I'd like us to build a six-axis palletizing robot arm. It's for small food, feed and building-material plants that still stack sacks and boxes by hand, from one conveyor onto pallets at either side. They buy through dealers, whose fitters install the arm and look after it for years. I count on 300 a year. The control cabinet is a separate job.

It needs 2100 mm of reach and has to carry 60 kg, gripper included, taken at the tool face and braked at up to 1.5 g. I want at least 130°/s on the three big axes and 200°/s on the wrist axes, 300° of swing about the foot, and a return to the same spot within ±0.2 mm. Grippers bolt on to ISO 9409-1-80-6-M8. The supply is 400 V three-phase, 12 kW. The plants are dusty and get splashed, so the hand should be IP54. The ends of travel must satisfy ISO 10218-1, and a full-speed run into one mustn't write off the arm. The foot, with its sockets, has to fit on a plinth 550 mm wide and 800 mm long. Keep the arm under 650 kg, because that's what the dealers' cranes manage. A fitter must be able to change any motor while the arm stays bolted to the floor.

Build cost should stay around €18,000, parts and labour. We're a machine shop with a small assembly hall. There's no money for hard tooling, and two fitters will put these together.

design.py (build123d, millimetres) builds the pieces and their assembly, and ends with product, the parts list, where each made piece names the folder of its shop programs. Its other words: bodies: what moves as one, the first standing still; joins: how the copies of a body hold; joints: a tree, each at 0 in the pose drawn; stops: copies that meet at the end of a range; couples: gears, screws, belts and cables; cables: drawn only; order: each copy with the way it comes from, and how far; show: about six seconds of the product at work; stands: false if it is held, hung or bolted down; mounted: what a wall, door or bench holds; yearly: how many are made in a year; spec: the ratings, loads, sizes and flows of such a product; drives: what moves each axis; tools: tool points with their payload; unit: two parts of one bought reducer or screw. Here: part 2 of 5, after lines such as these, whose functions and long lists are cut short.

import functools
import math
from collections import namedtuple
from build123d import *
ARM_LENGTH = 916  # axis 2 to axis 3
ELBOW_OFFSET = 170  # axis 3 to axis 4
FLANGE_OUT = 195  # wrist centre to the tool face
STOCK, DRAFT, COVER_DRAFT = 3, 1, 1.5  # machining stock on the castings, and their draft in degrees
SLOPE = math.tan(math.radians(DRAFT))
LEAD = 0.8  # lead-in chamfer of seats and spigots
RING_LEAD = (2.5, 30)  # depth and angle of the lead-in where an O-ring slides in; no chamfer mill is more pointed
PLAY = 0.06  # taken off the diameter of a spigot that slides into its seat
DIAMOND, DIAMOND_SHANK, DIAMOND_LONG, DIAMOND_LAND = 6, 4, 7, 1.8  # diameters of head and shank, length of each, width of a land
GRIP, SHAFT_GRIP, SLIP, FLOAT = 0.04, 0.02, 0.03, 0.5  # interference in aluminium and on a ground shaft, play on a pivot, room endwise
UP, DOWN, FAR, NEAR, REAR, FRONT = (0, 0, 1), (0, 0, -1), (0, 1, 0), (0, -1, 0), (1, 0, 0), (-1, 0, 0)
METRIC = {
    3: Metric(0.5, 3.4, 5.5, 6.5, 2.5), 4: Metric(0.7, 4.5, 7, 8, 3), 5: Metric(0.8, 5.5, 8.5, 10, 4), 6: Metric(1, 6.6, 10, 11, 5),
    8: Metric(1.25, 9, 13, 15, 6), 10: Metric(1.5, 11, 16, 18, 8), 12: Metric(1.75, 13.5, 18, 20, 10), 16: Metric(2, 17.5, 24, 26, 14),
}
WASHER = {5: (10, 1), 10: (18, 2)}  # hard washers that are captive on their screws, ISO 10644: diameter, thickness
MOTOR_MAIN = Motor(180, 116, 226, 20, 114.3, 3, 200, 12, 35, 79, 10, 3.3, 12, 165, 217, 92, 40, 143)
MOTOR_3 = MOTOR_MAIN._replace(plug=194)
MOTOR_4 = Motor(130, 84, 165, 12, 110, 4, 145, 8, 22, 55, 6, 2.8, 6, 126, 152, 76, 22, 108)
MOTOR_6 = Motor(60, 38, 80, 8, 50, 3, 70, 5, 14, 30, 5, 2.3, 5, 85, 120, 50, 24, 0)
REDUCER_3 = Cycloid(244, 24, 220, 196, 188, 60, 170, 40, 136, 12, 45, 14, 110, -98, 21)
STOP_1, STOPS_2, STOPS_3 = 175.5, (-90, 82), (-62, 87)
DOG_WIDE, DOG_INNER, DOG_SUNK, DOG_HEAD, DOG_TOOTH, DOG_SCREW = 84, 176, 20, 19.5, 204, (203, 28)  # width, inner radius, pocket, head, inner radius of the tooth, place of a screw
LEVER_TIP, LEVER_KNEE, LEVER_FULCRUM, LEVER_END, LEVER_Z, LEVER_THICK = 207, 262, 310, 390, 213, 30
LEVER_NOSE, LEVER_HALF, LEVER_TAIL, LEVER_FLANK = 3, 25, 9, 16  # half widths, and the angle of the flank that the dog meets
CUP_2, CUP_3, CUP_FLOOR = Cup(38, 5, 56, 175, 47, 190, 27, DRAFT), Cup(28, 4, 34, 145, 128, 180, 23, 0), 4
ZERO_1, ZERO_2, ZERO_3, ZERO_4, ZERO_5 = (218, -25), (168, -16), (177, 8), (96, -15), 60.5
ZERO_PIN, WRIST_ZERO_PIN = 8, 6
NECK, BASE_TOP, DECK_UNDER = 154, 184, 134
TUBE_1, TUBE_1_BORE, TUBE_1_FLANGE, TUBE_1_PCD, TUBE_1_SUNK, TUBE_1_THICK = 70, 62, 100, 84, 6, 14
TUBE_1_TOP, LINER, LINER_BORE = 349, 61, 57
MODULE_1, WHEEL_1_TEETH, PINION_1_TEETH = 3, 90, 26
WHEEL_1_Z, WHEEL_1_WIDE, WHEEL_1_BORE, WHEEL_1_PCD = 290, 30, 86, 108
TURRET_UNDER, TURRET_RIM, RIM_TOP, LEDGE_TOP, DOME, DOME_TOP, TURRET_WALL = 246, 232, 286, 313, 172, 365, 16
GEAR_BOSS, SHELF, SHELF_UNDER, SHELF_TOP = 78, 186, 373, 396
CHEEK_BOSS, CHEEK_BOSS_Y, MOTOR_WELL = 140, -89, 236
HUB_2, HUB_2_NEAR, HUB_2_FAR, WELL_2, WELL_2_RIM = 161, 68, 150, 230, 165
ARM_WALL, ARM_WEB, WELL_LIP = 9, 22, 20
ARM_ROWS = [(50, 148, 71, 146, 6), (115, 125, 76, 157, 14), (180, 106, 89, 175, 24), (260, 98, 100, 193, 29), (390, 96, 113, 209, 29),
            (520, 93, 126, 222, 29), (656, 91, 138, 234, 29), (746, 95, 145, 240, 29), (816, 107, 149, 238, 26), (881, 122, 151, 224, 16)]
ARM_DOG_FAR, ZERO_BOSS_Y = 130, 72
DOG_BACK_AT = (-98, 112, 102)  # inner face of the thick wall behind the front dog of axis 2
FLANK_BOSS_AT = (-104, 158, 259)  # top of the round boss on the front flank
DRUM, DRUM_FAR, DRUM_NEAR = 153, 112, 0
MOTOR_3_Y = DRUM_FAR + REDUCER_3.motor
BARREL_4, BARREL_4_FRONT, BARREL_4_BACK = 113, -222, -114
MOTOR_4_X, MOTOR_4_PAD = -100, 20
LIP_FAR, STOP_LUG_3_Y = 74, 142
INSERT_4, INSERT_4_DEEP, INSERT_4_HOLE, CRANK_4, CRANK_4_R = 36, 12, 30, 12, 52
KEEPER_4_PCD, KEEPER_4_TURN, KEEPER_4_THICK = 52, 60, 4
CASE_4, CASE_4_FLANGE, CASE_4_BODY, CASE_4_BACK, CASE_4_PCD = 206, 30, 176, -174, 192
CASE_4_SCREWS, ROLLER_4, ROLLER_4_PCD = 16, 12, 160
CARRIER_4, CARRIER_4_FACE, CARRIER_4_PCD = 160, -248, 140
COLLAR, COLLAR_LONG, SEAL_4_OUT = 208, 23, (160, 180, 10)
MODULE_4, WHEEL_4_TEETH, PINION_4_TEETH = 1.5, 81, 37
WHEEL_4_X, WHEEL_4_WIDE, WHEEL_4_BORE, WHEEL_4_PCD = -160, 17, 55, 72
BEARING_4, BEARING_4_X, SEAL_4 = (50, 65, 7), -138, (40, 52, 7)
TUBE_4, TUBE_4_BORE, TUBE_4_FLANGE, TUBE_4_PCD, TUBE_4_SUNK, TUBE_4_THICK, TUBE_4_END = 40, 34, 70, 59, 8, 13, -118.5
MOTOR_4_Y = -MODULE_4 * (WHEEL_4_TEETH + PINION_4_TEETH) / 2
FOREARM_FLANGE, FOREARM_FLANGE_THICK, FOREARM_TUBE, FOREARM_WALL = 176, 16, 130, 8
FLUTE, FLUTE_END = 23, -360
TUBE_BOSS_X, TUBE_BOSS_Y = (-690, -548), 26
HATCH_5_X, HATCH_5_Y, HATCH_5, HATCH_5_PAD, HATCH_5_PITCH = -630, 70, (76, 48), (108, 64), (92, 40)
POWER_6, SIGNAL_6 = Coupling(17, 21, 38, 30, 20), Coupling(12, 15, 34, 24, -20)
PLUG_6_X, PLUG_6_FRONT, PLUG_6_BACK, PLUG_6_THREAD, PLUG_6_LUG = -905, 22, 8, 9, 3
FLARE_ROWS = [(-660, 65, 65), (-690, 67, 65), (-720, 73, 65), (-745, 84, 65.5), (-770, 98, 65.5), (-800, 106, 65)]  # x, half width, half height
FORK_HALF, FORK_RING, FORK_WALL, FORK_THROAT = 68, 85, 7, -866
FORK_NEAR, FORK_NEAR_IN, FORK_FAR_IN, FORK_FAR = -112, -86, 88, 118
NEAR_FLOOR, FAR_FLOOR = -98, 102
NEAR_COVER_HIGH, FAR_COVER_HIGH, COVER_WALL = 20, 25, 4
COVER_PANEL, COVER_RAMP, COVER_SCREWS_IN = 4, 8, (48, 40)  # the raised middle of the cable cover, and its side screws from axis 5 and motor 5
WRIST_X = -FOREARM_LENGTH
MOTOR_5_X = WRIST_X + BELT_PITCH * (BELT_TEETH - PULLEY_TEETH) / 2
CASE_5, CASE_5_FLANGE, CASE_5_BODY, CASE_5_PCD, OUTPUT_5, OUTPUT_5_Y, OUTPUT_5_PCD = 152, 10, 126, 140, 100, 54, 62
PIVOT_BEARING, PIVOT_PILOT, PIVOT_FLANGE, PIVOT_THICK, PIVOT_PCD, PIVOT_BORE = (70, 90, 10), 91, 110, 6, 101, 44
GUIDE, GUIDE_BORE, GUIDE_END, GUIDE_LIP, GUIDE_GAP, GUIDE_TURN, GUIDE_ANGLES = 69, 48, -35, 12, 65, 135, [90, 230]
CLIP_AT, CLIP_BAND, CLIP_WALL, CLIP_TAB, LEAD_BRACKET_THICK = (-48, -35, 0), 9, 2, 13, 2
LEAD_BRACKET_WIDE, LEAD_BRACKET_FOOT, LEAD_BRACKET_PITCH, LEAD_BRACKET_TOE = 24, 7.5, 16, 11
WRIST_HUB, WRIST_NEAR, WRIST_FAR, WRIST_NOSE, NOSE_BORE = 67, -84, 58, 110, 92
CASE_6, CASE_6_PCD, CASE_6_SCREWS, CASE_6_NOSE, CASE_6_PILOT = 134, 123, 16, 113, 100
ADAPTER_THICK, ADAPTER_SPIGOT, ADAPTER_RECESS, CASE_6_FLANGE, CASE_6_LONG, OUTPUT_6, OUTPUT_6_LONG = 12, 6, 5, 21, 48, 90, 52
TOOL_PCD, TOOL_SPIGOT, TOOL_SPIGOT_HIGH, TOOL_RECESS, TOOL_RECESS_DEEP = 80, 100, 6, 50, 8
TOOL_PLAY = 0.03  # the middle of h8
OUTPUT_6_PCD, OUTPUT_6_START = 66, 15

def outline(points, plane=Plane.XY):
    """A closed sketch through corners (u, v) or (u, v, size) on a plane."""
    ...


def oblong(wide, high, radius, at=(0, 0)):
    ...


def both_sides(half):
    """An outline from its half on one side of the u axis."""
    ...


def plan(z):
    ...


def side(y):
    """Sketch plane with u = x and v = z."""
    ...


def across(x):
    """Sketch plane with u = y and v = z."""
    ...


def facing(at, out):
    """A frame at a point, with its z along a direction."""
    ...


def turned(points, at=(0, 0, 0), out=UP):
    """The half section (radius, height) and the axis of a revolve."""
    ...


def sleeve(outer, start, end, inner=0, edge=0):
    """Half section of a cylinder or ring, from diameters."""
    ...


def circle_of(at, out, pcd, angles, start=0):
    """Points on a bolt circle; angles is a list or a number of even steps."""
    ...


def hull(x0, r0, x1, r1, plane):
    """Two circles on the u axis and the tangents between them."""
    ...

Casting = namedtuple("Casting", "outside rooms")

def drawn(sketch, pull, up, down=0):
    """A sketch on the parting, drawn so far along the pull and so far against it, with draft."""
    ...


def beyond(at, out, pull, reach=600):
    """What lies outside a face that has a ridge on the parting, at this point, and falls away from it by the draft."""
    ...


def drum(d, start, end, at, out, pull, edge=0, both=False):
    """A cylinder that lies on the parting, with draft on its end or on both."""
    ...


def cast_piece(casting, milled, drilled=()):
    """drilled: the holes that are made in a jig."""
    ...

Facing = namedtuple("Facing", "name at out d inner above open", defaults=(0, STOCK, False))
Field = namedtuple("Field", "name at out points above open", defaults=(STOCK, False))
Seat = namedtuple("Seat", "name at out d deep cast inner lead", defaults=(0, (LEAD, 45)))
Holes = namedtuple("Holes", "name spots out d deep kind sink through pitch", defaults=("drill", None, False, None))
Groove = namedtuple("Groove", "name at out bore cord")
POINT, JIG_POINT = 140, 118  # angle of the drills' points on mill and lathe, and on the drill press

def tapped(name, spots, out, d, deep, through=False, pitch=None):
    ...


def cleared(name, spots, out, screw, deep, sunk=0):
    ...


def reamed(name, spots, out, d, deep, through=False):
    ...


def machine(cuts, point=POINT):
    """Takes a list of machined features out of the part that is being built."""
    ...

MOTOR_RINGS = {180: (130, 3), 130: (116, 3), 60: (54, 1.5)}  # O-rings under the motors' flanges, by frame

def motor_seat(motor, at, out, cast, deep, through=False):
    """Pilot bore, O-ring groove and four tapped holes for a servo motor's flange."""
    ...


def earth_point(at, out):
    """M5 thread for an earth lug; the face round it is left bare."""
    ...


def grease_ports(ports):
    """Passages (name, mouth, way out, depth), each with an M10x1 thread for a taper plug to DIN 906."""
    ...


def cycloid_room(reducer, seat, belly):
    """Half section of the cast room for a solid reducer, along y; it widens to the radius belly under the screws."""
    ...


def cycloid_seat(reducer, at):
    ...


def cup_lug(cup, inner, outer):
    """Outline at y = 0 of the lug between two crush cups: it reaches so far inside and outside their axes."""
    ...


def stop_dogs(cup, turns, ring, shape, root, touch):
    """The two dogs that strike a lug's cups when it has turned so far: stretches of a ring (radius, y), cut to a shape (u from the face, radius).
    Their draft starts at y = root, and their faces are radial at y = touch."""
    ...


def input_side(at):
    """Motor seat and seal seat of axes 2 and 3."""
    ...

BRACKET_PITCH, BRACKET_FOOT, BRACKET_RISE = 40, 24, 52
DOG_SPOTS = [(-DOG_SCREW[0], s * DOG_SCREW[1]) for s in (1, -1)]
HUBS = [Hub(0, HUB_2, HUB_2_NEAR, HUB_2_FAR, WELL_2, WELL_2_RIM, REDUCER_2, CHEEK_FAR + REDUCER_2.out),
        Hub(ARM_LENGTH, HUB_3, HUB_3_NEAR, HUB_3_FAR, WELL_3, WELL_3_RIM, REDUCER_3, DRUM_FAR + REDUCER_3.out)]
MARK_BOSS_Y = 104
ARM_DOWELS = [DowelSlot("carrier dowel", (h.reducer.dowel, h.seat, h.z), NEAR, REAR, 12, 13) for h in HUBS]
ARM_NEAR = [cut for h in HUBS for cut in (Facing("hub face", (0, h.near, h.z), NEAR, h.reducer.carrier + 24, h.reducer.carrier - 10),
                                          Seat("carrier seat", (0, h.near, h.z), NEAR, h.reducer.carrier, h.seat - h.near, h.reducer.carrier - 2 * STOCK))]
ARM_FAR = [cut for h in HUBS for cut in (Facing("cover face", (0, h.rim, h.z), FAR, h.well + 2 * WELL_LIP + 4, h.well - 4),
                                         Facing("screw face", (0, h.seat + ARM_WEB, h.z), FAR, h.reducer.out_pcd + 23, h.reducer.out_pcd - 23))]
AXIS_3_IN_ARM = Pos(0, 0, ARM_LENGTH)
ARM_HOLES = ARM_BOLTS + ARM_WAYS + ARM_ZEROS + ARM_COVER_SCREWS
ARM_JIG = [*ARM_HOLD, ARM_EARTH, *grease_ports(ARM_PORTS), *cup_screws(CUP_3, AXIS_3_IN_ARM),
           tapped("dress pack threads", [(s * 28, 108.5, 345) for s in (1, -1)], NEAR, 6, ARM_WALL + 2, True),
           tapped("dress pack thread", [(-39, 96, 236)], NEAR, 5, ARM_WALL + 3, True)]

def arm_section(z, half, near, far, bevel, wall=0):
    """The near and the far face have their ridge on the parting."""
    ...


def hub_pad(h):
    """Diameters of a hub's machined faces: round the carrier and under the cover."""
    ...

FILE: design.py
@functools.cache
def upper_arm_casting():
    """Parted at x = 0, through both axes."""
    inner, outer, tip, root = CUP_2.radius - CUP_2.d / 2, CUP_2.radius + CUP_2.d / 2 + 1, CUP_2.y - CUP_2.d / 2, HUB_2_NEAR + 2
    ring = [(inner, tip), (outer, tip, 4), (outer, root + 10, 24), (HUB_2 - 6, ARM_DOG_FAR), (HUB_2 - 22, ARM_DOG_FAR), (HUB_2 - 22, root + 3), (inner, root + 3)]
    dogs = stop_dogs(CUP_2, [-turn for turn in STOPS_2], ring, [(0, 100), (0, outer + 5), (30, outer + 5), (92, 100)], root, CUP_2.y)
    with BuildPart() as room:
        loft([arm_section(*row, ARM_WALL) for row in ARM_ROWS])
        for h in HUBS:  # the webs stay whole
            revolve(*turned(sleeve(h.reducer.carrier + 50, 0, h.seat + ARM_WEB + 4), (0, 0, h.z), FAR), mode=Mode.SUBTRACT)
        # the wall is thickened behind the front dog of axis 2 and the lug of axis 3
        extrude(outline([(-150, 70), (-150, 160), (-62, 160, 12), (-62, 70)], side(60)), DOG_BACK_AT[1] - 60, dir=FAR, mode=Mode.SUBTRACT)
        extrude(outline(oblong(260, 70, 0, (0, ARM_LENGTH - CUP_3.radius)), side(130)), 35, dir=FAR, mode=Mode.SUBTRACT)
        for h in HUBS:  # wells round the carrier screws, with a raised ring under their heads
            floor, r = h.seat + ARM_WEB, h.reducer.out_pcd / 2
            revolve(*turned([(0, floor - 2), (r - 12, floor - 2, 2), (r - 9.5, floor + STOCK), (r + 9.5, floor + STOCK), (r + 12, floor - 2, 2), (h.well / 2, floor - 2, 3),
                             (h.well / 2, h.rim + STOCK), (0, h.rim + STOCK)], (0, 0, h.z), FAR))
    with BuildPart() as boss:
        low, high, tip = ARM_LENGTH - 254, ARM_LENGTH - 170, ARM_LENGTH - ZERO_3[0] + 10
        add(drawn(outline([(MARK_BOSS_Y + 18, low, 7), (152, low), (152, high), (MARK_BOSS_Y + 18, high, 7)], across(0)), REAR, 32, 32))
        fillet([e for e in boss.edges() if abs(e.center().X) > 31 and e.center().Y < 150], 5)
    with BuildPart() as nose:
        add(drawn(outline([(MARK_BOSS_Y, tip - 56), (130, tip - 56), (130, tip), (MARK_BOSS_Y, tip)], across(0)), REAR, 15, 15))
        fillet([e for e in nose.edges().filter_by(Axis.Y) if abs(e.center().X) > 1], 9)
    with BuildPart() as lug:  # carries the crush cups of axis 3
        extrude(AXIS_3_IN_ARM * cup_lug(CUP_3, 16, 17), 160, dir=FAR)
        add(drawn(outline(oblong(44, 47, 3, (CUP_3.y + 7, ARM_LENGTH - 155.5)), across(0)), REAR, 40, 40), mode=Mode.INTERSECT)
    with BuildPart() as arm:
        loft([arm_section(*row) for row in ARM_ROWS])
        add(boss.part)
        fillet(arm.edges(Select.NEW).sort_by(Axis.X), 6)
        add([nose.part, lug.part, *dogs, drum(24, -95, -ZERO_BOSS_Y, (0, 0, ZERO_2[0]), NEAR, REAR)])
        revolve(*turned([(0, -12), (24, -12), (19, 0, 3), (0, 0)], FLANK_BOSS_AT, FRONT))
        for h in HUBS:
            pad, lip = hub_pad(h)
            add(drum(2 * h.radius, h.near + 1, h.far + 1, (0, 0, h.z), FAR, REAR, 4, True))
            revolve(*turned(sleeve(pad, h.near - STOCK, h.near + 8), (0, 0, h.z), FAR))
            revolve(*turned(sleeve(lip, h.far - 8, h.rim + STOCK), (0, 0, h.z), FAR))
    with BuildPart() as seats:
        for h in HUBS:
            revolve(*turned(sleeve(h.reducer.carrier - 2 * STOCK, h.near - STOCK, h.seat - STOCK), (0, 0, h.z), FAR))
    return Casting(arm.part, [room.part, *seats.solids().sort_by(Axis.Z)])


def make_upper_arm():
    return cast_piece(upper_arm_casting(), ARM_NEAR + ARM_DOWELS + ARM_FAR, ARM_HOLES + ARM_JIG)


# ================================================================ elbow housing: origin on axis 3
def on_axis_4(x, y=0):
    return (x, y, ELBOW_OFFSET)


CASE_4_SEAT = BARREL_4_FRONT + CASE_4_FLANGE
SEAL_4_X = BEARING_4_X + BEARING_4[2] + FLOAT
ELBOW_BRACKET_Z = ELBOW_OFFSET + 12
ELBOW_BRACKET = Plane((BARREL_4_BACK, 50, ELBOW_BRACKET_Z), DOWN, REAR).location
ELBOW_LUG = Rot(0, ZERO_3[1], 0) * Pos(0, LIP_FAR, -ZERO_3[0])
ELBOW_PORTS = [("axis 3 fill", (DRUM, 86, 0), REAR, DRUM - REDUCER_3.pilot / 2),
               ("axis 4 fill", on_axis_4(-152, BARREL_4), FAR, BARREL_4 - 68)]
ELBOW_BRACKET_SCREWS = tapped("bracket screws", [(ELBOW_BRACKET * Pos(s * BRACKET_PITCH / 2, BRACKET_FOOT, 0)).position for s in (1, -1)], REAR, 6, 15)
ELBOW_EARTH = earth_point((BARREL_4_BACK, -12, ELBOW_OFFSET + 80), REAR)
HOLD_PCD, HOLD_ANGLES, HOLD_SEAT = 2 * DRUM - 26, [18, -10], 52  # two holes clamp the drum on the mill
ELBOW_HOLD = cleared("clamping holes", circle_of((0, DRUM_FAR - 2, 0), FAR, HOLD_PCD, HOLD_ANGLES), FAR, 8, DRUM_FAR - 2 - HOLD_SEAT)
KEEPER_4_PLACE = facing(on_axis_4(MOTOR_4_X), REAR) * Rot(0, 0, KEEPER_4_TURN)  # the keeper's screws stand askew, clear of motor 4 and the drum
KEEPER_4_SCREWS = tapped("keeper screws", [(KEEPER_4_PLACE * Pos(s * KEEPER_4_PCD / 2, 0, 0)).position for s in (1, -1)], REAR, 4, 8)


def keeper_4_rim(more, turn=0):
    """The lozenge of the barrel insert's keeper, grown by this much."""
    grown = [(40 + 1.8 * more, 7 + more), (27 + 1.2 * more, 21 + more)] * 2
    return [(*tuple(Vector(far, 0).rotate(Axis.Z, turn + 90 * k))[:2], round_) for k, (far, round_) in enumerate(grown)]


ELBOW_JIG = [
    ELBOW_BRACKET_SCREWS,
    ELBOW_EARTH,
    reamed("zero hole", [ELBOW_LUG.position], NEAR, ZERO_PIN, 26, True),
    ELBOW_HOLD,
    tapped("cable tie thread", [on_axis_4(-134, MOTOR_4_Y - 52)], NEAR, 6, 8),
    *grease_ports(ELBOW_PORTS),
]
ELBOW_FAR = cycloid_seat(REDUCER_3, (0, DRUM_FAR, 0))
ELBOW_GATE = Field("edge of motor 4's pad", on_axis_4(MOTOR_4_X - MOTOR_4_PAD / 2, MOTOR_4_Y - MOTOR_4.frame / 2 - 0.5), NEAR, oblong(MOTOR_4_PAD + 10, MOTOR_4.frame + 6, 0), STOCK + 1, True)
ELBOW_NEAR = input_side((0, MOTOR_3_Y, 0)) + [ELBOW_GATE]
ELBOW_FRONT = [
    Facing("collar face", on_axis_4(BARREL_4_FRONT), FRONT, 2 * BARREL_4 + 4, CASE_4 - 10),
    Seat("flange seat", on_axis_4(BARREL_4_FRONT), FRONT, CASE_4, CASE_4_FLANGE, CASE_4 - 2 * STOCK, CASE_4_BODY - 2 * STOCK),
    Seat("reducer pilot", on_axis_4(CASE_4_SEAT), FRONT, CASE_4_BODY, CASE_4_BACK + 2 - CASE_4_SEAT, CASE_4_BODY - 2 * STOCK, 140, RING_LEAD),
    Facing("bearing boss", on_axis_4(BEARING_4_X), FRONT, 90, 40),
    Seat("bearing seat", on_axis_4(BEARING_4_X), FRONT, BEARING_4[1], BEARING_4[2] + FLOAT, TUBE_4 + 4, TUBE_4 + 4),
    Seat("seal seat", on_axis_4(SEAL_4_X), FRONT, SEAL_4[1], SEAL_4[2] + 2, TUBE_4 + 4, TUBE_4 + 4),
    tapped("collar screws", circle_of(on_axis_4(CASE_4_SEAT), FRONT, CASE_4_PCD, CASE_4_SCREWS), FRONT, 6, 16),
]
ELBOW_REAR = [Field("motor 4 face", on_axis_4(MOTOR_4_X, MOTOR_4_Y), REAR, oblong(MOTOR_4.frame + 6, MOTOR_4.frame + 6, 0), open=True),
              *motor_seat(MOTOR_4, on_axis_4(MOTOR_4_X, MOTOR_4_Y), REAR, 72, MOTOR_4_PAD + 3)]
INSERT_4_SEAT = [Field("keeper face", on_axis_4(MOTOR_4_X), REAR, keeper_4_rim(3, KEEPER_4_TURN)),
                 Seat("insert seat", on_axis_4(MOTOR_4_X), REAR, INSERT_4, INSERT_4_DEEP, INSERT_4_HOLE, INSERT_4_HOLE)]
ELBOW_PARTING = MOTOR_4_X - MOTOR_4_PAD


@functools.cache
def elbow_casting():
    """Parted across axis 4, at the front of motor 4's pad. Two cores, which meet at the end of the lip, form the drum."""
    back, front, far, parting = BARREL_4_BACK, BARREL_4_FRONT, DRUM_FAR - 2, ELBOW_PARTING
    with BuildPart() as web:  # the wedge from the drum up to the barrel of axis 4
        extrude(outline([(front, ELBOW_OFFSET), (front, 47, 20), (back - 10, -96, 12), (parting, -130), (back, -130), (back, ELBOW_OFFSET)], side(-120)), 240, dir=FAR)
        add(drawn(outline([(DRUM_NEAR + 44, -135), (far - 5, -92, 10), (far - 5, ELBOW_OFFSET + 5), (1 - BARREL_4, ELBOW_OFFSET + 5), (1 - BARREL_4, 96, 30), (DRUM_NEAR + 4, -135)], across(parting)),
                  FRONT, 120, 10), mode=Mode.INTERSECT)
        fillet([e for e in web.edges() if e.center().X < parting - 1 and e.center().Z < ELBOW_OFFSET - 1 and not e.is_interior and abs(e.tangent_at(0.5).Y) < 0.9], 3)
    with BuildPart() as hollow:  # the wedge is open toward motor 3
        extrude(outline([(front + 12, 100), (front + 12, 50, 10), (back - 8, -74), (back, -74), (back, 100)], side(-120)), 240, dir=FAR)
        extrude(outline([(far - 18, -100), (far - 18, 104, 6), (14 - BARREL_4, 104, 6), (DRUM_NEAR + 0.5, -100)], across(-250)), 200, dir=REAR, mode=Mode.INTERSECT)
        extrude(outline(oblong(40, 140, 0, (back + 8, DRUM_NEAR + 80)), plan(-100)), 220, dir=UP, mode=Mode.SUBTRACT)
        revolve(*turned(sleeve(2 * BARREL_4 + 4, front, back), on_axis_4(0), REAR), mode=Mode.SUBTRACT)
        revolve(*turned([(0, DRUM_NEAR), (133, DRUM_NEAR), (DRUM + 2, 70), (DRUM + 2, far), (0, far)], out=FAR), mode=Mode.SUBTRACT)
    with BuildPart() as housings:
        revolve(*turned([(0, front - STOCK), (BARREL_4 - 1, front - STOCK), (BARREL_4 + 1, back, 6), (0, back)], on_axis_4(0), REAR))
        revolve(*turned([(0, -182), (51.3, -182, 8), (52.5, parting), (0, parting)], on_axis_4(0, MOTOR_4_Y), REAR))
        fillet([e for e in housings.edges(Select.NEW) if e.center().X < parting - 1], 4)
        add(drawn(outline(oblong(MOTOR_4.frame + 2, MOTOR_4.frame + 2, 10, (MOTOR_4_Y, ELBOW_OFFSET)), across(parting)), REAR, MOTOR_4_PAD + STOCK))
        add(drawn(outline(keeper_4_rim(2.5), Plane(KEEPER_4_PLACE).offset(back - 2 - MOTOR_4_X)), REAR, MOTOR_4_X + STOCK - back + 2))  # boss of the insert
        revolve(*turned([(0, MOTOR_3_Y - STOCK), (MOTOR_3.corners / 2, MOTOR_3_Y - STOCK), (MOTOR_3.corners / 2, MOTOR_3_Y + 2, 3), (MOTOR_WELL / 2 + 3, MOTOR_3_Y + 2, 3), (MOTOR_WELL / 2 + 4, DRUM_NEAR + 2, 2),
                         (132, DRUM_NEAR + 2, 3), (DRUM + 0.3, 70, 20), (DRUM - 0.4, far, 4), (REDUCER_3.flange / 2 + 4.5, far, 3), (REDUCER_3.flange / 2 + 4, DRUM_FAR + STOCK), (0, DRUM_FAR + STOCK)], out=FAR))
    with BuildPart() as index:
        extrude(outline([(-143, -30.5), (-192, -22, 4), (-192, -8, 4), (-143, 2.5)], side(far - 30)), 40, dir=FAR)
        add(drawn(outline(oblong(23, 60, 0, (far - 12, -14)), across(-140)), FRONT, 60), mode=Mode.INTERSECT)
    with BuildPart() as elbow:
        add([web.part, housings.part])
        for angle in HOLD_ANGLES:  # flat seats for the clamping screws in the drum's cone
            extrude(outline(oblong(28, 14, 6, (HOLD_PCD / 2 + 7, 0)), Plane(facing((0, HOLD_SEAT, 0), FAR) * Rot(0, 0, angle))), HOLD_SEAT, dir=NEAR, mode=Mode.SUBTRACT)
        add(drawn(outline([(parting, -88), (parting, -133, 8), (73, -133, 30), (115, -66), (100, -66), (66, -121, 22), (back + 11, -121, 4), (back + 11, -88)], side(LIP_FAR)), NEAR, LIP_FAR - DRUM_NEAR))
        add(ELBOW_LUG * drawn(outline([(-19, 36), (-13, -12, 11), (13, -12, 11), (19, 36)], side(0)), FAR, 26))
        add(index.part)
        inner, outer, root = CUP_3.radius - CUP_3.d / 2 - 0.5, CUP_3.radius + CUP_3.d / 2 + 1, far - 6
        add(stop_dogs(CUP_3, [-turn for turn in STOPS_3], [(inner, root), (outer, root, 4), (outer, STOP_LUG_3_Y, 3), (inner, STOP_LUG_3_Y)],
                      [(0, 90), (0, outer + 5), (46, outer + 5), (72, 90)], root, CUP_3.y - CUP_3.d / 2))
    with BuildPart() as gears:
        revolve(*turned([(0, front - STOCK), (CASE_4 / 2 - STOCK, front - STOCK), (CASE_4 / 2 - STOCK, CASE_4_SEAT - STOCK, 3), (CASE_4_BODY / 2 - STOCK, CASE_4_SEAT - STOCK),
                         (CASE_4_BODY / 2 - STOCK, CASE_4_BACK - 1, 3), (70, CASE_4_BACK - 1), (70, BEARING_4_X + 2, 4), (46, BEARING_4_X + 2, 3), (43, BEARING_4_X - STOCK),
                         (TUBE_4 / 2 + 2, BEARING_4_X - STOCK), (TUBE_4 / 2 + 2, TUBE_4_END + 1.5), (INSERT_4_HOLE / 2, TUBE_4_END + 1.5), (INSERT_4_HOLE / 2, MOTOR_4_X + STOCK), (0, MOTOR_4_X + STOCK)], on_axis_4(0), REAR))
        revolve(*turned([(0, CASE_4_BACK + 6), (36, CASE_4_BACK + 6, 4), (36, MOTOR_4_X + STOCK), (0, MOTOR_4_X + STOCK)], on_axis_4(0, MOTOR_4_Y), REAR))
    with BuildPart() as reducer:
        revolve(*turned(cycloid_room(REDUCER_3, DRUM_FAR, DRUM - 30), out=FAR))
    return Casting(elbow.part, [gears.part, reducer.part, hollow.part])


def make_elbow_housing():
    return cast_piece(elbow_casting(), ELBOW_FAR + ELBOW_NEAR + ELBOW_FRONT + ELBOW_REAR + INSERT_4_SEAT, ELBOW_JIG + [KEEPER_4_SCREWS])


# ================================================================ forearm with its fork: origin on axis 4, over axis 3
def cover_spots(y, far):
    """The six screws of a fork cover; on the far side three stand in lugs round the ring."""
    edge, ring = FORK_HALF - 6, FORK_RING + 2
    if not far:
        spots = [(WRIST_X - edge, 0), (MOTOR_5_X + edge, 0)] + [(x, s * edge) for x in (WRIST_X + COVER_SCREWS_IN[0], MOTOR_5_X - COVER_SCREWS_IN[1]) for s in (1, -1)]
    else:
        spots = [(WRIST_X + ring * math.cos(math.radians(a)), ring * math.sin(math.radians(a))) for a in (105, 180, 255)]
        spots += [(MOTOR_5_X + edge, 0)] + [(MOTOR_5_X - 64, s * (edge + 5)) for s in (1, -1)]
    return [(x, y, z) for x, z in spots]


FOREARM_FACE, FLANGE_RIDGE = CARRIER_4_FACE - FOREARM_FLANGE_THICK, 2.5  # the spot faces under the washers, and the cast face in front of them
TUBE_BOSSES = [(x, s * TUBE_BOSS_Y, 74) for x in TUBE_BOSS_X for s in (1, -1)]
PLATE_5_SPOTS = [(u, s * 50) for u in (-32, 8) for s in (1, -1)]

FOREARM_BOLTS = Holes("carrier screws", circle_of((FOREARM_FACE - FLANGE_RIDGE, 0, 0), FRONT, CARRIER_4_PCD, 8, 22.5), FRONT, 12, FOREARM_FLANGE_THICK + FLANGE_RIDGE,
                      "drill", (WASHER[10][0] + 1, FLANGE_RIDGE), True)  # coarse clearance, so that the spot faces can be cut through the holes
DOWEL_4 = circle_of((CARRIER_4_FACE, 0, 0), REAR, 90, [0])
# The grease of axis 4 goes in at the gears, through a crank bore of the reducer, and out at the rim of the forearm's flange
FOREARM_PORTS = [("axis 4 outlet", (CARRIER_4_FACE - 8.5, 0, FOREARM_FLANGE / 2), UP, FOREARM_FLANGE / 2 - CRANK_4_R)]
FORK_HOLD = [cleared("clamping holes", [(MOTOR_5_X - 12, y, s * 52) for s in (1, -1)], out, 8, 24) for y, out in ((NEAR_FLOOR - STOCK, NEAR), (FAR_FLOOR + STOCK, FAR))]
PLUG_6_SCREWS = tapped("connector screws", [(PLUG_6_X, NEAR_FLOOR - STOCK, c.z + k * c.pitch / 2) for c in (POWER_6, SIGNAL_6) for k in (1, -1)], NEAR, 4, 9)
HATCH_5_SPOTS = [p[:2] for p in oblong(*HATCH_5_PITCH, 0)]
HATCH_5_FACE = Field("hatch face", (HATCH_5_X, HATCH_5_Y, 0), FAR, oblong(HATCH_5_PAD[0] + 6, HATCH_5_PAD[1] + 4, 0), open=True)
HATCH_5_SCREWS = tapped("hatch screws", [(HATCH_5_X + u, HATCH_5_Y, v) for u, v in HATCH_5_SPOTS], FAR, 5, 10)
FOREARM_JIG = [tapped("dress pack threads", TUBE_BOSSES, UP, 6, 8), *FORK_HOLD]
FOREARM_REAR = [
    Facing("carrier face", (CARRIER_4_FACE, 0, 0), REAR, FOREARM_FLANGE + 4, TUBE_4_FLANGE - 10),
    Seat("pilot", (CARRIER_4_FACE, 0, 0), REAR, TUBE_4_FLANGE, FOREARM_FLANGE_THICK + 4, TUBE_4_FLANGE - 2 * STOCK, TUBE_4_FLANGE),
    reamed("carrier dowel", DOWEL_4, REAR, 8, 9),
    reamed("zero hole of axis 4", circle_of((CARRIER_4_FACE - 1, 0, 0), REAR, 2 * ZERO_4[0], [ZERO_4[1]]), REAR, WRIST_ZERO_PIN, FOREARM_FLANGE_THICK - 2, True),
    Holes("grease way", [(CARRIER_4_FACE, 0, CRANK_4_R)], REAR, 8, 11),
    *grease_ports(FOREARM_PORTS),
]
FOREARM_FAR = [
    Field("cover face", ((WRIST_X + MOTOR_5_X - 25) / 2, FORK_FAR, 0), FAR, oblong(384, 190, 0), open=True),
    Facing("reducer face", (WRIST_X, FAR_FLOOR, 0), FAR, CASE_5 + 2, CASE_5_BODY - 10),
    Seat("reducer pilot", (WRIST_X, FAR_FLOOR, 0), FAR, CASE_5_BODY, FAR_FLOOR - FORK_FAR_IN + 1, CASE_5_BODY - 2 * STOCK, CASE_5_BODY),
    Field("motor plate face", (MOTOR_5_X - 15, FAR_FLOOR, 0), FAR, both_sides([(-39, 59, 9), (36, 59, 20), (67, 30, 20)]), FORK_FAR - FAR_FLOOR),
    tapped("reducer screws", circle_of((WRIST_X, FAR_FLOOR, 0), FAR, CASE_5_PCD, 12, 15), FAR, 6, FAR_FLOOR - FORK_FAR_IN, True),
    tapped("motor plate screws", [(MOTOR_5_X + u, FAR_FLOOR, v) for u, v in PLATE_5_SPOTS], FAR, 5, 15),
    tapped("cover screws", cover_spots(FORK_FAR, True), FAR, 4, 11),
    HATCH_5_FACE,
    HATCH_5_SCREWS,
]
FOREARM_NEAR = [
    Field("cover face", ((WRIST_X + MOTOR_5_X) / 2, FORK_NEAR, 0), NEAR, oblong(354, 146, 0), open=True),
    Facing("pivot face", (WRIST_X, NEAR_FLOOR, 0), NEAR, PIVOT_FLANGE + 2, PIVOT_PILOT - 10),
    Seat("pivot pilot", (WRIST_X, NEAR_FLOOR, 0), NEAR, PIVOT_PILOT, FORK_NEAR_IN - NEAR_FLOOR + 1, PIVOT_PILOT - 2 * STOCK, PIVOT_PILOT),
    tapped("pivot screws", circle_of((WRIST_X, NEAR_FLOOR, 0), NEAR, PIVOT_PCD, 6, 30), NEAR, 5, FORK_NEAR_IN - NEAR_FLOOR, True),
    tapped("cover screws", cover_spots(FORK_NEAR, False), NEAR, 4, 11),
    reamed("zero hole of axis 5", [(WRIST_X + ZERO_5, NEAR_FLOOR - STOCK, 0)], NEAR, WRIST_ZERO_PIN, FORK_NEAR_IN - NEAR_FLOOR + STOCK, True),
    PLUG_6_SCREWS,
]
FOREARM_HOLES = [cut for cut in FOREARM_REAR + FOREARM_FAR + FOREARM_NEAR if isinstance(cut, Holes)]


def flare(wall):
    return [across(x) * Face(Wire([Edge.make_ellipse(wide - wall, high - wall)])) for x, wide, high in FLARE_ROWS]


@functools.cache
def forearm_casting():
    """Parted at z = 0, through axes 4 and 5."""
    near, far, rear, r, pocket = FORK_NEAR - STOCK, FORK_FAR + STOCK, CARRIER_4_FACE + STOCK, FOREARM_TUBE / 2, FORK_HALF - FORK_WALL
    with BuildPart() as ring:
        extrude(hull(WRIST_X, FORK_RING, MOTOR_5_X, FORK_HALF, side(FORK_FAR_IN - 1)), far - FORK_FAR_IN + 1, dir=FAR)
        add(beyond((WRIST_X, FORK_FAR_IN, 0), NEAR, UP), mode=Mode.SUBTRACT)
    with BuildPart() as lugs:
        for spot in cover_spots(FORK_FAR - 22, True)[:3]:
            extrude(hull(-12, 12, 0, 7, Plane(spot, (spot[0] - WRIST_X, 0, spot[2]), FAR)), 22 + STOCK, dir=FAR)
        add(beyond((WRIST_X, FORK_FAR - 21, 0), NEAR, UP), mode=Mode.SUBTRACT)
    with BuildPart() as fork:
        extrude(hull(WRIST_X, FORK_HALF, MOTOR_5_X, FORK_HALF, side(near)), far - near, dir=FAR)
        tip, root = WRIST_X - 100, MOTOR_5_X + 100
        add(drawn(outline([(tip, near - 9), (root, near - 9), (root, far + 9), (tip, far + 9), (tip, FORK_FAR_IN), (FORK_THROAT, FORK_FAR_IN, 24), (FORK_THROAT, FORK_NEAR_IN, 24), (tip, FORK_NEAR_IN)]),
                  UP, FORK_RING, FORK_RING), mode=Mode.INTERSECT)
        add(ring.part)
    with BuildPart() as flute:  # gives the key room at a screw; it is open along the pull
        Box(130, FLUTE, 50)
        fillet(flute.edges(), FLUTE / 2 - 0.5)
    with BuildPart() as pockets:  # under the covers, with bosses left for their screws
        extrude(hull(WRIST_X, pocket, MOTOR_5_X, pocket, side(near)), NEAR_FLOOR - STOCK - near, dir=FAR)
        extrude(hull(WRIST_X, FORK_RING - FORK_WALL, MOTOR_5_X, pocket, side(far)), far - FAR_FLOOR - STOCK, dir=NEAR)
        fillet([e for e in pockets.edges() if round(e.center().Y) in (NEAR_FLOOR - STOCK, FAR_FLOOR + STOCK)], 2.5)
        for spot in cover_spots(0, False):
            revolve(*turned(sleeve(11, near - 2, 0), spot, FAR), mode=Mode.SUBTRACT)
        for spot in cover_spots(0, True)[3:]:
            revolve(*turned(sleeve(11, 0, far + 2), spot, FAR), mode=Mode.SUBTRACT)
    with BuildPart() as room:
        revolve(*turned([(0, rear), (TUBE_4_FLANGE / 2 - STOCK, rear), (TUBE_4_FLANGE / 2 - STOCK, FOREARM_FACE - 3), (r - 14, FOREARM_FACE - 3, 6), (r - 14, FLUTE_END - 4),
                         (r - FOREARM_WALL, FLUTE_END - 32), (r - FOREARM_WALL, FLARE_ROWS[0][0]), (0, FLARE_ROWS[0][0])], out=REAR))
        loft(flare(FOREARM_WALL))
        extrude(outline(oblong(140, 110, 0, (-760, 140))), 70, both=True, mode=Mode.SUBTRACT)
        extrude(outline(both_sides([(MOTOR_5_X - 46, pocket - 1, 10), (MOTOR_5_X + 25, pocket - 1, 40), (MOTOR_5_X + 56, 24, 30)]), side(-88)), 170, dir=FAR)
        extrude(outline(oblong(88, 84, 10, (MOTOR_5_X - 1, 0)), side(near)), far - near, dir=FAR)
        add(pockets.part)
        extrude(outline(oblong(*HATCH_5, 6, (HATCH_5_X, 0)), side(0)), HATCH_5_Y + STOCK, dir=FAR)
        small, large = PIVOT_PILOT / 2 - STOCK, CASE_5_BODY / 2 - STOCK
        revolve(*turned([(0, near), (small, near), (small, 0), (large, FORK_FAR_IN - 10), (large, far), (0, far)], (WRIST_X, 0, 0), FAR))
    with BuildPart() as hatch:
        extrude(outline(oblong(HATCH_5_PAD[0] + 1, HATCH_5_PAD[1], 8, (HATCH_5_X, 0)), side(r - 20)), HATCH_5_Y + STOCK - r + 20, dir=FAR)
        add([beyond((HATCH_5_X + s * HATCH_5_PAD[0] / 2, 0, 0), (s, 0, 0), UP) for s in (1, -1)], mode=Mode.SUBTRACT)
    with BuildPart() as forearm:
        revolve(*turned([(0, FOREARM_FACE + 2), (r + 9, FOREARM_FACE + 2), (r, FOREARM_FACE - 8, 6), (r, FLARE_ROWS[0][0]), (0, FLARE_ROWS[0][0])], out=REAR))
        for _, y, z in FOREARM_BOLTS.spots:
            place = Plane((FLUTE_END, y, z), REAR, (0, -math.copysign(3 * SLOPE, y), math.copysign(1, z))).location
            add(place * Pos(65, 0, 25 - FLUTE / 2) * flute.part, mode=Mode.SUBTRACT)
        add(drum(FOREARM_FLANGE, -rear, FLANGE_RIDGE - FOREARM_FACE, (0, 0, 0), FRONT, UP, 3))
        loft(flare(0))
        add(fork.part)
        fillet(forearm.edges(Select.NEW), 20)
        add([lugs.part, hatch.part])
        for x, y, z in TUBE_BOSSES:
            revolve(*turned([(0, 48), (11, 48), (9, z, 2), (0, z)], (x, y, 0)))
        add(drawn(outline(oblong(FOREARM_FLANGE_THICK - 2, 36, 4, (CARRIER_4_FACE - FOREARM_FLANGE_THICK / 2, COLLAR / 2 - 18))), DOWN, 35))  # lug of the zero hole
    return Casting(forearm.part, [room.part])


def make_forearm():
    return cast_piece(forearm_casting(), [cut for cut in FOREARM_REAR + FOREARM_FAR + FOREARM_NEAR if not isinstance(cut, Holes)] + [FOREARM_BOLTS], FOREARM_JIG + FOREARM_HOLES)


# ================================================================ fork covers, in the forearm's frame
# The joint faces take a bead of liquid gasket, which is not drawn
COVER_LAND = {False: NEAR_COVER_HIGH - 8, True: FAR_COVER_HIGH - 13}  # metal under the screw heads


def cover_cuts(far):
    joint, out, high = (FORK_FAR, FAR, FAR_COVER_HIGH) if far else (FORK_NEAR, NEAR, NEAR_COVER_HIGH)
    face = (FOREARM_FAR if far else FOREARM_NEAR)[0]._replace(name="joint face", out=NEAR if far else FAR)
    return [cleared("screws", cover_spots(joint + out[1] * high, far), out, 4, high + STOCK, high - COVER_LAND[far]), face]


@functools.cache
def cover_bodies(far):
    """The outside of a cover as cast, and the room in it."""
    joint, out, high, ring = (FORK_FAR, FAR, FAR_COVER_HIGH, FORK_RING) if far else (FORK_NEAR, NEAR, NEAR_COVER_HIGH, FORK_HALF)
    start, crown, slope = joint - out[1] * STOCK, -1 if far else 0, math.tan(math.radians(COVER_DRAFT))

    def drafted(inset, rise):
        return [hull(WRIST_X, ring - inset - slope * h, MOTOR_5_X, FORK_HALF - inset - slope * h, side(start + out[1] * h)) for h in (0, rise)]

    def dome(inset, rise, edge):
        """The cable cover's middle stands higher, between two creases at its side screws."""
        with BuildPart() as low:
            loft(drafted(inset, rise), ruled=True)
            fillet(low.faces().sort_by(Axis.Y)[crown].edges(), edge)
        if far:
            return low.part
        top, front, rear = start - rise, WRIST_X + COVER_SCREWS_IN[0] + 5 + inset / 2, MOTOR_5_X - COVER_SCREWS_IN[1] - 5 - inset / 2
        with BuildPart() as panel:
            loft(drafted(inset + 1, rise + COVER_PANEL), ruled=True)
            fillet(panel.faces().sort_by(Axis.Y)[crown].edges(), edge + 3)
            extrude(outline([(front - 3 * COVER_RAMP, top + 3 * COVER_PANEL), (rear + 3 * COVER_RAMP, top + 3 * COVER_PANEL), (rear - 2 * COVER_RAMP, top - 2 * COVER_PANEL),
                             (front + 2 * COVER_RAMP, top - 2 * COVER_PANEL)]), FORK_RING, both=True, mode=Mode.INTERSECT)
            add(low.part)
        return panel.part

    with BuildPart() as hollow:
        add(dome(COVER_WALL + 1, high + STOCK - COVER_WALL, 12 if far else 8))
        for spot in cover_spots(start, far):
            revolve(*turned(sleeve(14, -2, high + STOCK), spot, out), mode=Mode.SUBTRACT)
    with BuildPart() as cover:
        add(dome(0, high + STOCK, 15 if far else 11))
        for spot in cover_spots(start, far)[:3 * far]:
            land = STOCK + COVER_LAND[far]
            revolve(*turned([(0, 0), (7, 0), (7 - slope * land, land), (0, land)], spot, out))
    return cover.part, hollow.part


def fork_cover(far):
    outside, room = cover_bodies(far)
    with BuildPart() as cover:
        add(outside)
        add(room, mode=Mode.SUBTRACT)
        machine(cover_cuts(far))
    return cover.part


def make_cable_cover():
    return fork_cover(False)


def make_belt_cover():
    return fork_cover(True)


# ================================================================ wrist body: origin at the wrist centre
WRIST_WALL_Y, BEARING_5_Y = 34, WRIST_NEAR + 1
WRIST_BOLTS = Holes("output screws", circle_of((0, WRIST_WALL_Y, 0), NEAR, OUTPUT_5_PCD, 8, 22.5), NEAR, METRIC[10].clear, OUTPUT_5_Y - WRIST_WALL_Y, "drill", (WASHER[10][0] + 1, 10), True)
BEARING_5_CAST = PIVOT_BEARING[1] - 2 * STOCK
WRIST_FAR_CUTS = [
    Facing("reducer side", (0, WRIST_FAR, 0), FAR, 2 * WRIST_HUB + 6, 0, 8),
    Seat("output seat", (0, WRIST_FAR, 0), FAR, OUTPUT_5, WRIST_FAR - OUTPUT_5_Y, 0),
    reamed("output dowel", circle_of((0, OUTPUT_5_Y, 0), FAR, 80, [0]), FAR, DIAMOND_SHANK, DIAMOND_LONG + 1),
]
WRIST_NEAR_CUTS = [
    Facing("pivot side", (0, WRIST_NEAR, 0), NEAR, 2 * WRIST_HUB + 6, BEARING_5_CAST - 8),
    Seat("bearing seat", (0, WRIST_NEAR, 0), NEAR, PIVOT_BEARING[1] - GRIP, PIVOT_BEARING[2] + 1, BEARING_5_CAST, BEARING_5_CAST),
    WRIST_BOLTS,
    reamed("zero hole", [(ZERO_5, WRIST_NEAR, 0)], NEAR, WRIST_ZERO_PIN, 9),
]
WRIST_FRONT_CUTS = [
    Facing("adapter face", (-WRIST_NOSE, 0, 0), FRONT, 160, NOSE_BORE - 10, open=True),
    Seat("adapter pilot", (-WRIST_NOSE, 0, 0), FRONT, NOSE_BORE, ADAPTER_SPIGOT + 6, NOSE_BORE - 2 * STOCK, NOSE_BORE),
    tapped("reducer screws", circle_of((-WRIST_NOSE, 0, 0), FRONT, CASE_6_PCD, CASE_6_SCREWS, 180 / CASE_6_SCREWS), FRONT, 4, 14),
]


@functools.cache
def wrist_casting():
    """Parted at z = 0, through axes 5 and 6."""
    half, front, near, mouth = CASE_6 / 2 - 1, WRIST_NOSE + STOCK, WRIST_NEAR - STOCK, BEARING_5_CAST / 2
    with BuildPart() as nose:
        flank = [(half - 1, -half, 50), (half + 0.3, 0), (half - 1, half, 50)]
        extrude(outline(flank + [(-u, -v, *size) for u, v, *size in flank], across(0)), front, dir=FRONT)
        add(drawn(outline([(5, -80), (5, WRIST_FAR + 2), (-WRIST_HUB - 1, WRIST_FAR + 2), (-WRIST_HUB - 13, 71), (-front - 5, 71), (-front - 5, -80)]), UP, 70, 70), mode=Mode.INTERSECT)
    with BuildPart() as room:
        revolve(*turned([(0, near), (mouth, near), (mouth, WRIST_NEAR + 16), (WRIST_HUB - 8, WRIST_NEAR + 16, 6), (WRIST_HUB - 8, WRIST_WALL_Y, 3), (0, WRIST_WALL_Y)], out=FAR))
        extrude(outline([(-42, -42, 30), (WRIST_WALL_Y, -42, 14), (WRIST_WALL_Y, 42, 14), (-42, 42, 30)], across(0)), WRIST_NOSE - 30, dir=FRONT)
        land, clear = NOSE_BORE / 2 - STOCK, NOSE_BORE / 2 + 2
        revolve(*turned([(0, WRIST_HUB - 14), (land, WRIST_HUB - 14), (clear, WRIST_HUB - 9), (clear, WRIST_NOSE - 11), (land, WRIST_NOSE - 6), (land, front), (0, front)], out=FRONT))
    with BuildPart() as body:
        add(drum(2 * WRIST_HUB, near, WRIST_FAR + STOCK + 1, (0, 0, 0), FAR, UP))
        add(nose.part)
    return Casting(body.part, [room.part])


def make_wrist_body():
    return cast_piece(wrist_casting(), WRIST_FAR_CUTS + WRIST_NEAR_CUTS + WRIST_FRONT_CUTS)


# ================================================================ turned pieces: half sections about z
TRACK, TRACK_STEP, CONE = 18, 0.15, math.tan(math.radians(15))  # a seal's ground track: its length, its depth under the turned tube, and the cone that opens the lip (DIN 3760)


def cable_tube(outer, bore, flange, thick, length, lead):
    """A flanged tube; the flange stands on z = 0."""
    r, f, end = (outer - PLAY) / 2, (flange - PLAY) / 2, length - lead / CONE
    return [(bore / 2, 0, -1), (f, 0, -LEAD), (f, thick, -LEAD), (r + TRACK_STEP, thick), (r + TRACK_STEP, end - TRACK), (r, end - TRACK), (r, end), (r - lead, length), (bore / 2, length, -0.8)]


TUBE_1_Z, TUBE_4_X = BASE_TOP - TUBE_1_SUNK, CARRIER_4_FACE + TUBE_4_SUNK - TUBE_4_THICK
TUBE_1_SECTION = cable_tube(TUBE_1, TUBE_1_BORE, TUBE_1_FLANGE, TUBE_1_THICK, TUBE_1_TOP - TUBE_1_Z, 2)
TUBE_4_SECTION = cable_tube(TUBE_4, TUBE_4_BORE, TUBE_4_FLANGE, TUBE_4_THICK, TUBE_4_END - TUBE_4_X, 1.5)
LINER_LONG = TUBE_1_TOP + 1 - TUBE_1_Z
TUBE_1_CUTS = [cleared("screws", circle_of((0, 0, 0), DOWN, TUBE_1_PCD, 4, 45), DOWN, 5, TUBE_1_THICK)]
TUBE_4_CUTS = [cleared("screws", circle_of((0, 0, 0), DOWN, TUBE_4_PCD, 4, 45), DOWN, 4, TUBE_4_THICK)]

COLLAR_SECTION = [(CARRIER_4 / 2 + 1.5, 0, -0.5), (COLLAR / 2, 0, -2), (COLLAR / 2, COLLAR_LONG, -0.5), (SEAL_4_OUT[1] / 2 + 0.6, COLLAR_LONG), (SEAL_4_OUT[1] / 2, COLLAR_LONG - 1.4),
                  (SEAL_4_OUT[1] / 2, 8), (CARRIER_4 / 2 + 1.5, 8)]
COLLAR_CUTS = [cleared("screws", circle_of((0, 0, 0), DOWN, CASE_4_PCD, CASE_4_SCREWS), DOWN, 6, COLLAR_LONG, 7),
               reamed("zero hole", circle_of((0, 0, 0), UP, 2 * ZERO_4[0], [ZERO_4[1]]), DOWN, WRIST_ZERO_PIN, 10)]

PIVOT_SET = 0.3  # play of the pivot's pilot: it centres itself in the bearing, in line with reducer 5, and its screws then clamp it
PIVOT_STEP, PIVOT_SEAT = PIVOT_THICK + FORK_NEAR_IN - NEAR_FLOOR, PIVOT_THICK + BEARING_5_Y - NEAR_FLOOR - FLOAT
PIVOT_LONG = PIVOT_SEAT + PIVOT_BEARING[2] + 2 * FLOAT
PIVOT_SECTION = [(PIVOT_BORE / 2, 0, -3), (PIVOT_FLANGE / 2, 0, -0.5), (PIVOT_FLANGE / 2, PIVOT_THICK), ((PIVOT_PILOT - PIVOT_SET) / 2, PIVOT_THICK),
                 ((PIVOT_PILOT - PIVOT_SET) / 2, PIVOT_STEP, -LEAD), (PIVOT_BEARING[0] / 2 + 2.5, PIVOT_STEP), (PIVOT_BEARING[0] / 2 + 2.5, PIVOT_SEAT), ((PIVOT_BEARING[0] - SLIP) / 2, PIVOT_SEAT),
                 ((PIVOT_BEARING[0] - SLIP) / 2, PIVOT_LONG, -LEAD), (PIVOT_BORE / 2, PIVOT_LONG, -2)]
PIVOT_CUTS = [cleared("screws", circle_of((0, 0, 0), DOWN, PIVOT_PCD, 6, 30), DOWN, 5, PIVOT_THICK)]
GUIDE_PCD = (GUIDE + GUIDE_BORE) / 2
PIVOT_END = tapped("guide screws", circle_of((0, 0, PIVOT_LONG), UP, GUIDE_PCD, [GUIDE_TURN + a for a in GUIDE_ANGLES]), UP, 3, 6)

ADAPTER_SECTION = [(MOTOR_6.pilot / 2, -ADAPTER_SPIGOT, -LEAD), ((NOSE_BORE - PLAY) / 2, -ADAPTER_SPIGOT, -LEAD), ((NOSE_BORE - PLAY) / 2, 0), (CASE_6 / 2, 0),
                   (CASE_6 / 2, ADAPTER_THICK, -0.5), (CASE_6_PILOT / 2, ADAPTER_THICK, -LEAD), (CASE_6_PILOT / 2, ADAPTER_THICK - ADAPTER_RECESS), (MOTOR_6.pilot / 2, ADAPTER_THICK - ADAPTER_RECESS)]
LEAD_BRACKET_Y = CLIP_AT[1] + LEAD_BRACKET_THICK
LEAD_BRACKET_SCREWS = tapped("bracket screws", [(LEAD_BRACKET_Y - LEAD_BRACKET_FOOT, s * LEAD_BRACKET_PITCH / 2, -ADAPTER_SPIGOT) for s in (1, -1)], DOWN, 3, 7)
ADAPTER_CUTS = [cleared("reducer screws", circle_of((0, 0, 0), DOWN, CASE_6_PCD, CASE_6_SCREWS, 180 / CASE_6_SCREWS), DOWN, 4, ADAPTER_THICK),
                tapped("motor screws", circle_of((0, 0, -ADAPTER_SPIGOT), DOWN, MOTOR_6.pcd, 4, 45), DOWN, 5, 9), LEAD_BRACKET_SCREWS,
                Groove("motor O-ring", (0, 0, -ADAPTER_SPIGOT), DOWN, *MOTOR_RINGS[MOTOR_6.frame])]

CASE_6_AT = WRIST_NOSE + ADAPTER_THICK
TOOL_AT = CASE_6_AT + OUTPUT_6_LONG  # the tool flange lies on the output here
TOOL_HIGH = FLANGE_OUT - TOOL_AT
TOOL_SECTION = [(0, 0), (OUTPUT_6 / 2, 0), (OUTPUT_6 / 2, -3, -LEAD), (CASE_6_NOSE / 2, -3, -0.5), (CASE_6_NOSE / 2, TOOL_HIGH - TOOL_SPIGOT_HIGH, -1.5),
                ((TOOL_SPIGOT - TOOL_PLAY) / 2, TOOL_HIGH - TOOL_SPIGOT_HIGH), ((TOOL_SPIGOT - TOOL_PLAY) / 2, TOOL_HIGH, -1), (TOOL_RECESS / 2, TOOL_HIGH, -1),
                (TOOL_RECESS / 2, TOOL_HIGH - TOOL_RECESS_DEEP), (0, TOOL_HIGH - TOOL_RECESS_DEEP)]
TOOL_BOLTS = cleared("output screws", circle_of((0, 0, TOOL_HIGH), UP, OUTPUT_6_PCD, 6, OUTPUT_6_START), UP, 6, TOOL_HIGH, 7)
DOWEL_6 = circle_of((0, 0, TOOL_AT), UP, OUTPUT_6_PCD, [-OUTPUT_6_START])
TOOL_CUTS = [TOOL_BOLTS, tapped("tool screws", circle_of((0, 0, TOOL_HIGH), UP, TOOL_PCD, 6, 30), UP, 8, 13),
             reamed("tool dowel", circle_of((0, 0, TOOL_HIGH), UP, TOOL_PCD, [0]), UP, 8, 10),
             reamed("output dowel", circle_of((0, 0, TOOL_HIGH), UP, OUTPUT_6_PCD, [-OUTPUT_6_START]), UP, DIAMOND_SHANK, TOOL_HIGH, True)]


def dimple(z):
    return Holes("zero mark", [(CASE_6_NOSE / 2, 0, z)], REAR, 3, 1)


TOOL_MARK = dimple(1)


def turned_piece(section, cuts=(), drilled=()):
    with BuildPart() as piece:
        revolve(*turned(section))
        machine(cuts)
        machine(drilled, JIG_POINT)
    return piece.part


def make_cable_tube_1():
    return turned_piece(TUBE_1_SECTION, TUBE_1_CUTS)


def make_cable_tube_4():
    return turned_piece(TUBE_4_SECTION, TUBE_4_CUTS)


def make_cable_liner():
    return turned_piece(sleeve(LINER, 0, LINER_LONG, LINER_BORE))


def make_collar():
    return turned_piece(COLLAR_SECTION, COLLAR_CUTS)


def make_wrist_pivot():
    return turned_piece(PIVOT_SECTION, PIVOT_CUTS, [PIVOT_END])


def make_motor_adapter():
    return turned_piece(ADAPTER_SECTION, ADAPTER_CUTS)


def make_tool_flange():
    return turned_piece(TOOL_SECTION, TOOL_CUTS, [TOOL_MARK])


def cup_section(cup):
    hole, rim = METRIC[6].clear / 2, cup.d / 2
    return [(hole, 0), (rim, 0, -0.5), (rim, cup.long, -0.5), (rim - cup.wall, cup.long, -0.5), (rim - cup.wall, CUP_FLOOR), (hole, CUP_FLOOR)]


def make_stop_cup_2():
    return turned_piece(cup_section(CUP_2))


def make_stop_cup_3():
    return turned_piece(cup_section(CUP_3))


# ================================================================ stop dog of axis 1: z = 0 is the floor of its pocket
def lever_flank(x):
    return Vector(x, LEVER_NOSE + (x - LEVER_TIP) * math.tan(math.radians(LEVER_FLANK)))


DOG_HIGH = TURRET_UNDER + DOG_SUNK - LEVER_Z
DOG_RIM = both_sides([(-TURRET_RIM, 14), (4 - TURRET_RIM, DOG_WIDE / 2 - PLAY, 2), (-DOG_INNER - PLAY, DOG_WIDE / 2 - PLAY, 8)])
# At the stop, the tooth's flank lies flat on the lever's.
# The lever loads the tooth's root to about 640 MPa, so the dog has to be quenched and tempered.
DOG_FLANK = [lever_flank(x).rotate(Axis.Z, STOP_1) for x in (TURRET_RIM - 0.5, DOG_TOOTH + 0.5)]
DOG_TOOTH_RIM = both_sides([(p.X, p.Y, 2) for p in DOG_FLANK])
DOG_BOLTS = cleared("screws", [(u, v, DOG_HEAD) for u, v in DOG_SPOTS], UP, 12, DOG_HEAD, 13)


def make_stop_dog():
    with BuildPart() as dog:
        extrude(outline(DOG_RIM), DOG_HEAD, dir=UP)
        extrude(outline(DOG_TOOTH_RIM), DOG_HIGH, dir=UP)
        machine([DOG_BOLTS])
    return dog.part


# ================================================================ lead guide: a slit drum, whose thick lip turns motor 6's leads out onto it
GUIDE_LONG = GUIDE_END - (NEAR_FLOOR - PIVOT_THICK + PIVOT_LONG)
GUIDE_BOLTS = cleared("screws", circle_of((0, 0, GUIDE_LONG), UP, GUIDE_PCD, GUIDE_ANGLES), UP, 3, GUIDE_LONG, GUIDE_LONG - 4)


def make_lead_guide():
    outer, inner, lip = GUIDE / 2, GUIDE_BORE / 2, GUIDE / 2 - GUIDE_LIP
    u = (inner ** 2 - GUIDE_LIP ** 2 + lip ** 2) / (2 * lip)  # where the lip meets the bore
    root, end = (u, math.sqrt(inner ** 2 - u ** 2)), [Vector(*p).rotate(Axis.Z, -GUIDE_GAP) for p in ((outer, 0), (GUIDE_PCD / 2, (outer - inner) / 2), (inner, 0))]
    with BuildPart() as guide:
        with BuildSketch():
            with BuildLine():
                ThreePointArc((outer, 0), (-outer, 0), end[0])
                ThreePointArc(*end)
                ThreePointArc(end[2], (-inner, 0), root)
                ThreePointArc(root, (lip, -GUIDE_LIP), (outer, 0))
            make_face()
        extrude(amount=GUIDE_LONG, dir=UP)
        machine([GUIDE_BOLTS])
    return guide.part


# ================================================================ spur gears of axes 1 and 4
# They run at 12 and 9 m/s, so they are case hardened to 60 HRC: at axis 1's peak the flanks bear 815 MPa with all load factors, of 1500 allowed.
# Bore and seat face are ground after the quench. The flanks are ground too, to ISO 1328 class 6, from that bore; they are drawn and hobbed to finished size
Gear = namedtuple("Gear", "module teeth start end section cuts motor")
BACKLASH = 0.06  # off each gear's teeth


def wheel(module, teeth, wide, bore, pcd, screw, sunk, *more):
    tip = module * (teeth + 2) / 2
    return Gear(module, teeth, 0, wide, [(bore / 2, 0, -LEAD), (tip, 0), (tip, wide), (bore / 2, wide, -LEAD)],
                [cleared("screws", circle_of((0, 0, wide), UP, pcd, 6), UP, screw, wide, sunk), *more], None)


def pinion(module, teeth, start, wide, motor, hub, washer):
    """z = 0 is the motor's flange face; the hub stops on the shaft's shoulder and the end washer lies in a recess."""
    tip, r, seat, shoulder = module * (teeth + 2) / 2, motor.shaft / 2, -motor.out - 1, -motor.rise - 2
    return Gear(module, teeth, start, start + wide, [(washer / 2 + 1, start, -0.5), (tip, start), (tip, start + wide), (hub / 2, start + wide), (hub / 2, shoulder, -1),
                                                     (r, shoulder, -LEAD), (r, seat), (washer / 2 + 1, seat)], [], motor)


WASHER_1, WASHER_4 = (46, 5), (29, 3)
WHEEL_1 = wheel(MODULE_1, WHEEL_1_TEETH, WHEEL_1_WIDE, WHEEL_1_BORE, WHEEL_1_PCD, 8, 10, Holes("lightening holes", circle_of((0, 0, WHEEL_1_WIDE), UP, 190, 12, 15), UP, 36, WHEEL_1_WIDE, through=True))
WHEEL_4 = wheel(MODULE_4, WHEEL_4_TEETH, WHEEL_4_WIDE, WHEEL_4_BORE, WHEEL_4_PCD, 5, 6)
PINION_1 = pinion(MODULE_1, PINION_1_TEETH, WHEEL_1_Z - 1 - SHELF_TOP, WHEEL_1_WIDE + 2, MOTOR_MAIN, 56, WASHER_1[0])
PINION_4 = pinion(MODULE_4, PINION_4_TEETH, WHEEL_4_X - 1 - MOTOR_4_X, WHEEL_4_WIDE + 2, MOTOR_4, 38, WASHER_4[0])
WASHER_1_SECTION = sleeve(WASHER_1[0], 0, WASHER_1[1], METRIC[MOTOR_MAIN.end].clear)
WASHER_4_SECTION = sleeve(WASHER_4[0], 0, WASHER_4[1], METRIC[MOTOR_4.end].clear)

def tooth_gap(module, teeth):
    """The gap between two involute teeth of 20 degrees, about the u axis."""
    pitch, angle = module * teeth / 2, math.radians(20)
    base, root, tip = pitch * math.cos(angle), pitch - 1.25 * module, pitch + 1.1 * module

    def flank(r, way):
        press = math.acos(min(base / r, 1))
        half = (math.pi / 2 + BACKLASH / module) / teeth + (math.tan(press) - press) - (math.tan(angle) - angle)
        return Vector(r * math.cos(half), way * r * math.sin(half))

    upper, lower = [[flank(root + (tip - root) * k / 6, way) for k in range(7)] for way in (1, -1)]
    return Face(Wire([Edge.make_spline(upper), Edge.make_line(upper[-1], lower[-1]), Edge.make_spline(lower), Edge.make_line(lower[0], upper[0])]))
